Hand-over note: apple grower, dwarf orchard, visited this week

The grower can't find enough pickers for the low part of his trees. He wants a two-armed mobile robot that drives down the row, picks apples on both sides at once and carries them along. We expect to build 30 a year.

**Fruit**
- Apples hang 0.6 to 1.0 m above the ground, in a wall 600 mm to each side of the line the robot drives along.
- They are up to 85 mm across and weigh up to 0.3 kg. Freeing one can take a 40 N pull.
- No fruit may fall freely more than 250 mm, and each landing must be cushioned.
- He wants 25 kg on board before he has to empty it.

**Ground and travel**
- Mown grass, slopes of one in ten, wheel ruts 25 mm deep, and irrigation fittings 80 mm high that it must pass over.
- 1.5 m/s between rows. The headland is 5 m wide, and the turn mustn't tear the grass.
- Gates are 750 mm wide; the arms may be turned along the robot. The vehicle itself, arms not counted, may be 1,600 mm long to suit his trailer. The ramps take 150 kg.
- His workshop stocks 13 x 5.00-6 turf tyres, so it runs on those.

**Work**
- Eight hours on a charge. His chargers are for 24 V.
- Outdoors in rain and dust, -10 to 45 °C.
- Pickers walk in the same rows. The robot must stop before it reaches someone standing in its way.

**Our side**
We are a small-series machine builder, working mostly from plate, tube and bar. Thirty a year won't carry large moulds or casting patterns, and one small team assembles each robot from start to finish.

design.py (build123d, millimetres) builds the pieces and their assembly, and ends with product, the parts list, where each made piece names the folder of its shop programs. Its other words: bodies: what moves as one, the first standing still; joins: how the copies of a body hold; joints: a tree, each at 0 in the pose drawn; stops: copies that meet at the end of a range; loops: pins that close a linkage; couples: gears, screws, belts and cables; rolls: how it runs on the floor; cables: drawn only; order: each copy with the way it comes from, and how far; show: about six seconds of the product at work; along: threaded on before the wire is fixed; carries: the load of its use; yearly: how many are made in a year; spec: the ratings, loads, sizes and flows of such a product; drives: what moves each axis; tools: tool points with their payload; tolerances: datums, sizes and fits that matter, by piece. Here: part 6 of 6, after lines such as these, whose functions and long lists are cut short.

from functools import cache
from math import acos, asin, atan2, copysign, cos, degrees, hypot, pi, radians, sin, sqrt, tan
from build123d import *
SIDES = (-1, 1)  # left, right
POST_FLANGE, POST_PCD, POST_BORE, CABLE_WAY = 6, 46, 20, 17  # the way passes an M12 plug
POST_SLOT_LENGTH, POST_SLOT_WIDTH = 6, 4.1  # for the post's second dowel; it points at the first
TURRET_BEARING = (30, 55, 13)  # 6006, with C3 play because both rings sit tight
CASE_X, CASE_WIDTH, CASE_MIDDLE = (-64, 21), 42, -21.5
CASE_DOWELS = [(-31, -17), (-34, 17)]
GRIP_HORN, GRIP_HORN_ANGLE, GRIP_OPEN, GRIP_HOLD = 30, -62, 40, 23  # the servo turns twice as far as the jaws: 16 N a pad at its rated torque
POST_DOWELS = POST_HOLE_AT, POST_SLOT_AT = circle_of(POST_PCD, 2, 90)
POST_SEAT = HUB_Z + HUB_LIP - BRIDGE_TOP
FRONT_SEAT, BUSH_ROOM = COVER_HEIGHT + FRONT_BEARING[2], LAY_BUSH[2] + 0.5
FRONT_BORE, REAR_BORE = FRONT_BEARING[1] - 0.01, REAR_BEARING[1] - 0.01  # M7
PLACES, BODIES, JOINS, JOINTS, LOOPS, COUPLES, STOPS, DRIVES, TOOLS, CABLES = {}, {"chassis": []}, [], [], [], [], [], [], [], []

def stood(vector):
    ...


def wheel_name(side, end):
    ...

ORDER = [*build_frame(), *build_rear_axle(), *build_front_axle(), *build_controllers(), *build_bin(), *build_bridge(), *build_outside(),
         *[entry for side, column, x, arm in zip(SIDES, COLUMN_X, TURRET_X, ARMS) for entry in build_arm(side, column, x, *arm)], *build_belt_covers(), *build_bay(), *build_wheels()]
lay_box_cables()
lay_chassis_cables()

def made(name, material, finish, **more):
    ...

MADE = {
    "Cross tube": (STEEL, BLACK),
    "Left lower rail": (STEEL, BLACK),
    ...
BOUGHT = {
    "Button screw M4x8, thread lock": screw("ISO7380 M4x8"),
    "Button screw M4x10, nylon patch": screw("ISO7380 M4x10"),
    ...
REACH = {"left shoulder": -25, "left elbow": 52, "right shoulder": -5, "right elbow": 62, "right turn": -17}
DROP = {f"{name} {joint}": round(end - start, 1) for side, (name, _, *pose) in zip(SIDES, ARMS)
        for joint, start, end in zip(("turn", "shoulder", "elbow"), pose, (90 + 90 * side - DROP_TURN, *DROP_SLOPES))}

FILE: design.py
product = {
    "name": "Two-armed apple picking mobile robot",
    "yearly": 30,
    "pieces": {name: made(name, *entry[:2], **dict(entry[2:])) for name, entry in MADE.items()} | BOUGHT,
    "bodies": BODIES,
    "joins": JOINS,
    "joints": JOINTS,
    "stops": STOPS,
    "loops": LOOPS,
    "couples": COUPLES,
    "drives": DRIVES,
    "tools": TOOLS,
    "rolls": {"along": stood((-1, 0, 0)), "wheels": [[wheel_name(side, end), f"Tyre-{k}"] for k, (side, end) in enumerate(((side, end) for side in SIDES for end in ("front", "rear")), 1)]},
    "tolerances": {piece: {"general": "ISO 2768-mK", "datums": [[CASE_X[1] - 0.5, 12, 0], [0, bore / 2, inside]], "features": [{"at": [x, y, depth], "size": "H7", "position": 0.02} for x, y in CASE_DOWELS]}
                   for piece, bore, inside, depth in (("Gear cover", FRONT_BORE, FRONT_SEAT - 3, 3), ("Mid plate", REAR_BORE, -3, -3))}
                  | {"Turret post": {"general": "ISO 2768-mK", "datums": [[POST_PCD / 2, 0, 0], [TURRET_BEARING[0] / 2, 0, POST_SEAT + TURRET_BEARING[2]], [*POST_HOLE_AT, POST_FLANGE / 2]],
                                     "features": [{"at": [side * POST_SLOT_WIDTH / 2, POST_SLOT_AT[1], POST_FLANGE / 2], "place": 0.04} for side in SIDES]}}
                  # each pair is screwed together, and its dowel holes are then reamed through both
                  | {"together": [["Turret hub", "Turret base"], ["Wrist block", "Stalk foot"], ["Optical bar", "Stalk head"]]},
    "cables": CABLES,
    "order": ORDER,
    "carries": [{"on": ["Bin floor-1"], "newtons": 250}, {"on": ["Left trough-1", "Right trough-1"], "newtons": 80}],
    "show": [{"move": {"roll": 250, "steering": 20}, "seconds": 0.8},
             {"move": {"roll": 500, "steering": 0}, "seconds": 0.8},
             {"move": {**REACH, "left grip": GRIP_OPEN, "right grip": GRIP_OPEN}, "seconds": 1.2},
             {"move": {"left grip": GRIP_HOLD, "right grip": GRIP_HOLD}, "seconds": 0.5},
             {"move": {"left shoulder": 5, "left elbow": 30, "right shoulder": 20, "right elbow": 40}, "seconds": 0.7},
             {"move": DROP, "seconds": 1.2},
             {"move": {"left grip": GRIP_OPEN, "right grip": GRIP_OPEN}, "seconds": 0.4},
             {"move": {joint: 0 for joint in (*DROP, "left grip", "right grip")}, "seconds": 1.1}],
    "spec": {"grams": 118000, "volts": 24, "watts": 277, "run_hours": 8, "use": "outdoor", "celsius": [-10, 45],
             "loads": [{"on": tool["on"], "newtons": 40, "way": stood((0, side, 0)), "at": tool["at"]} for side, tool in zip(SIDES, TOOLS)]},
}
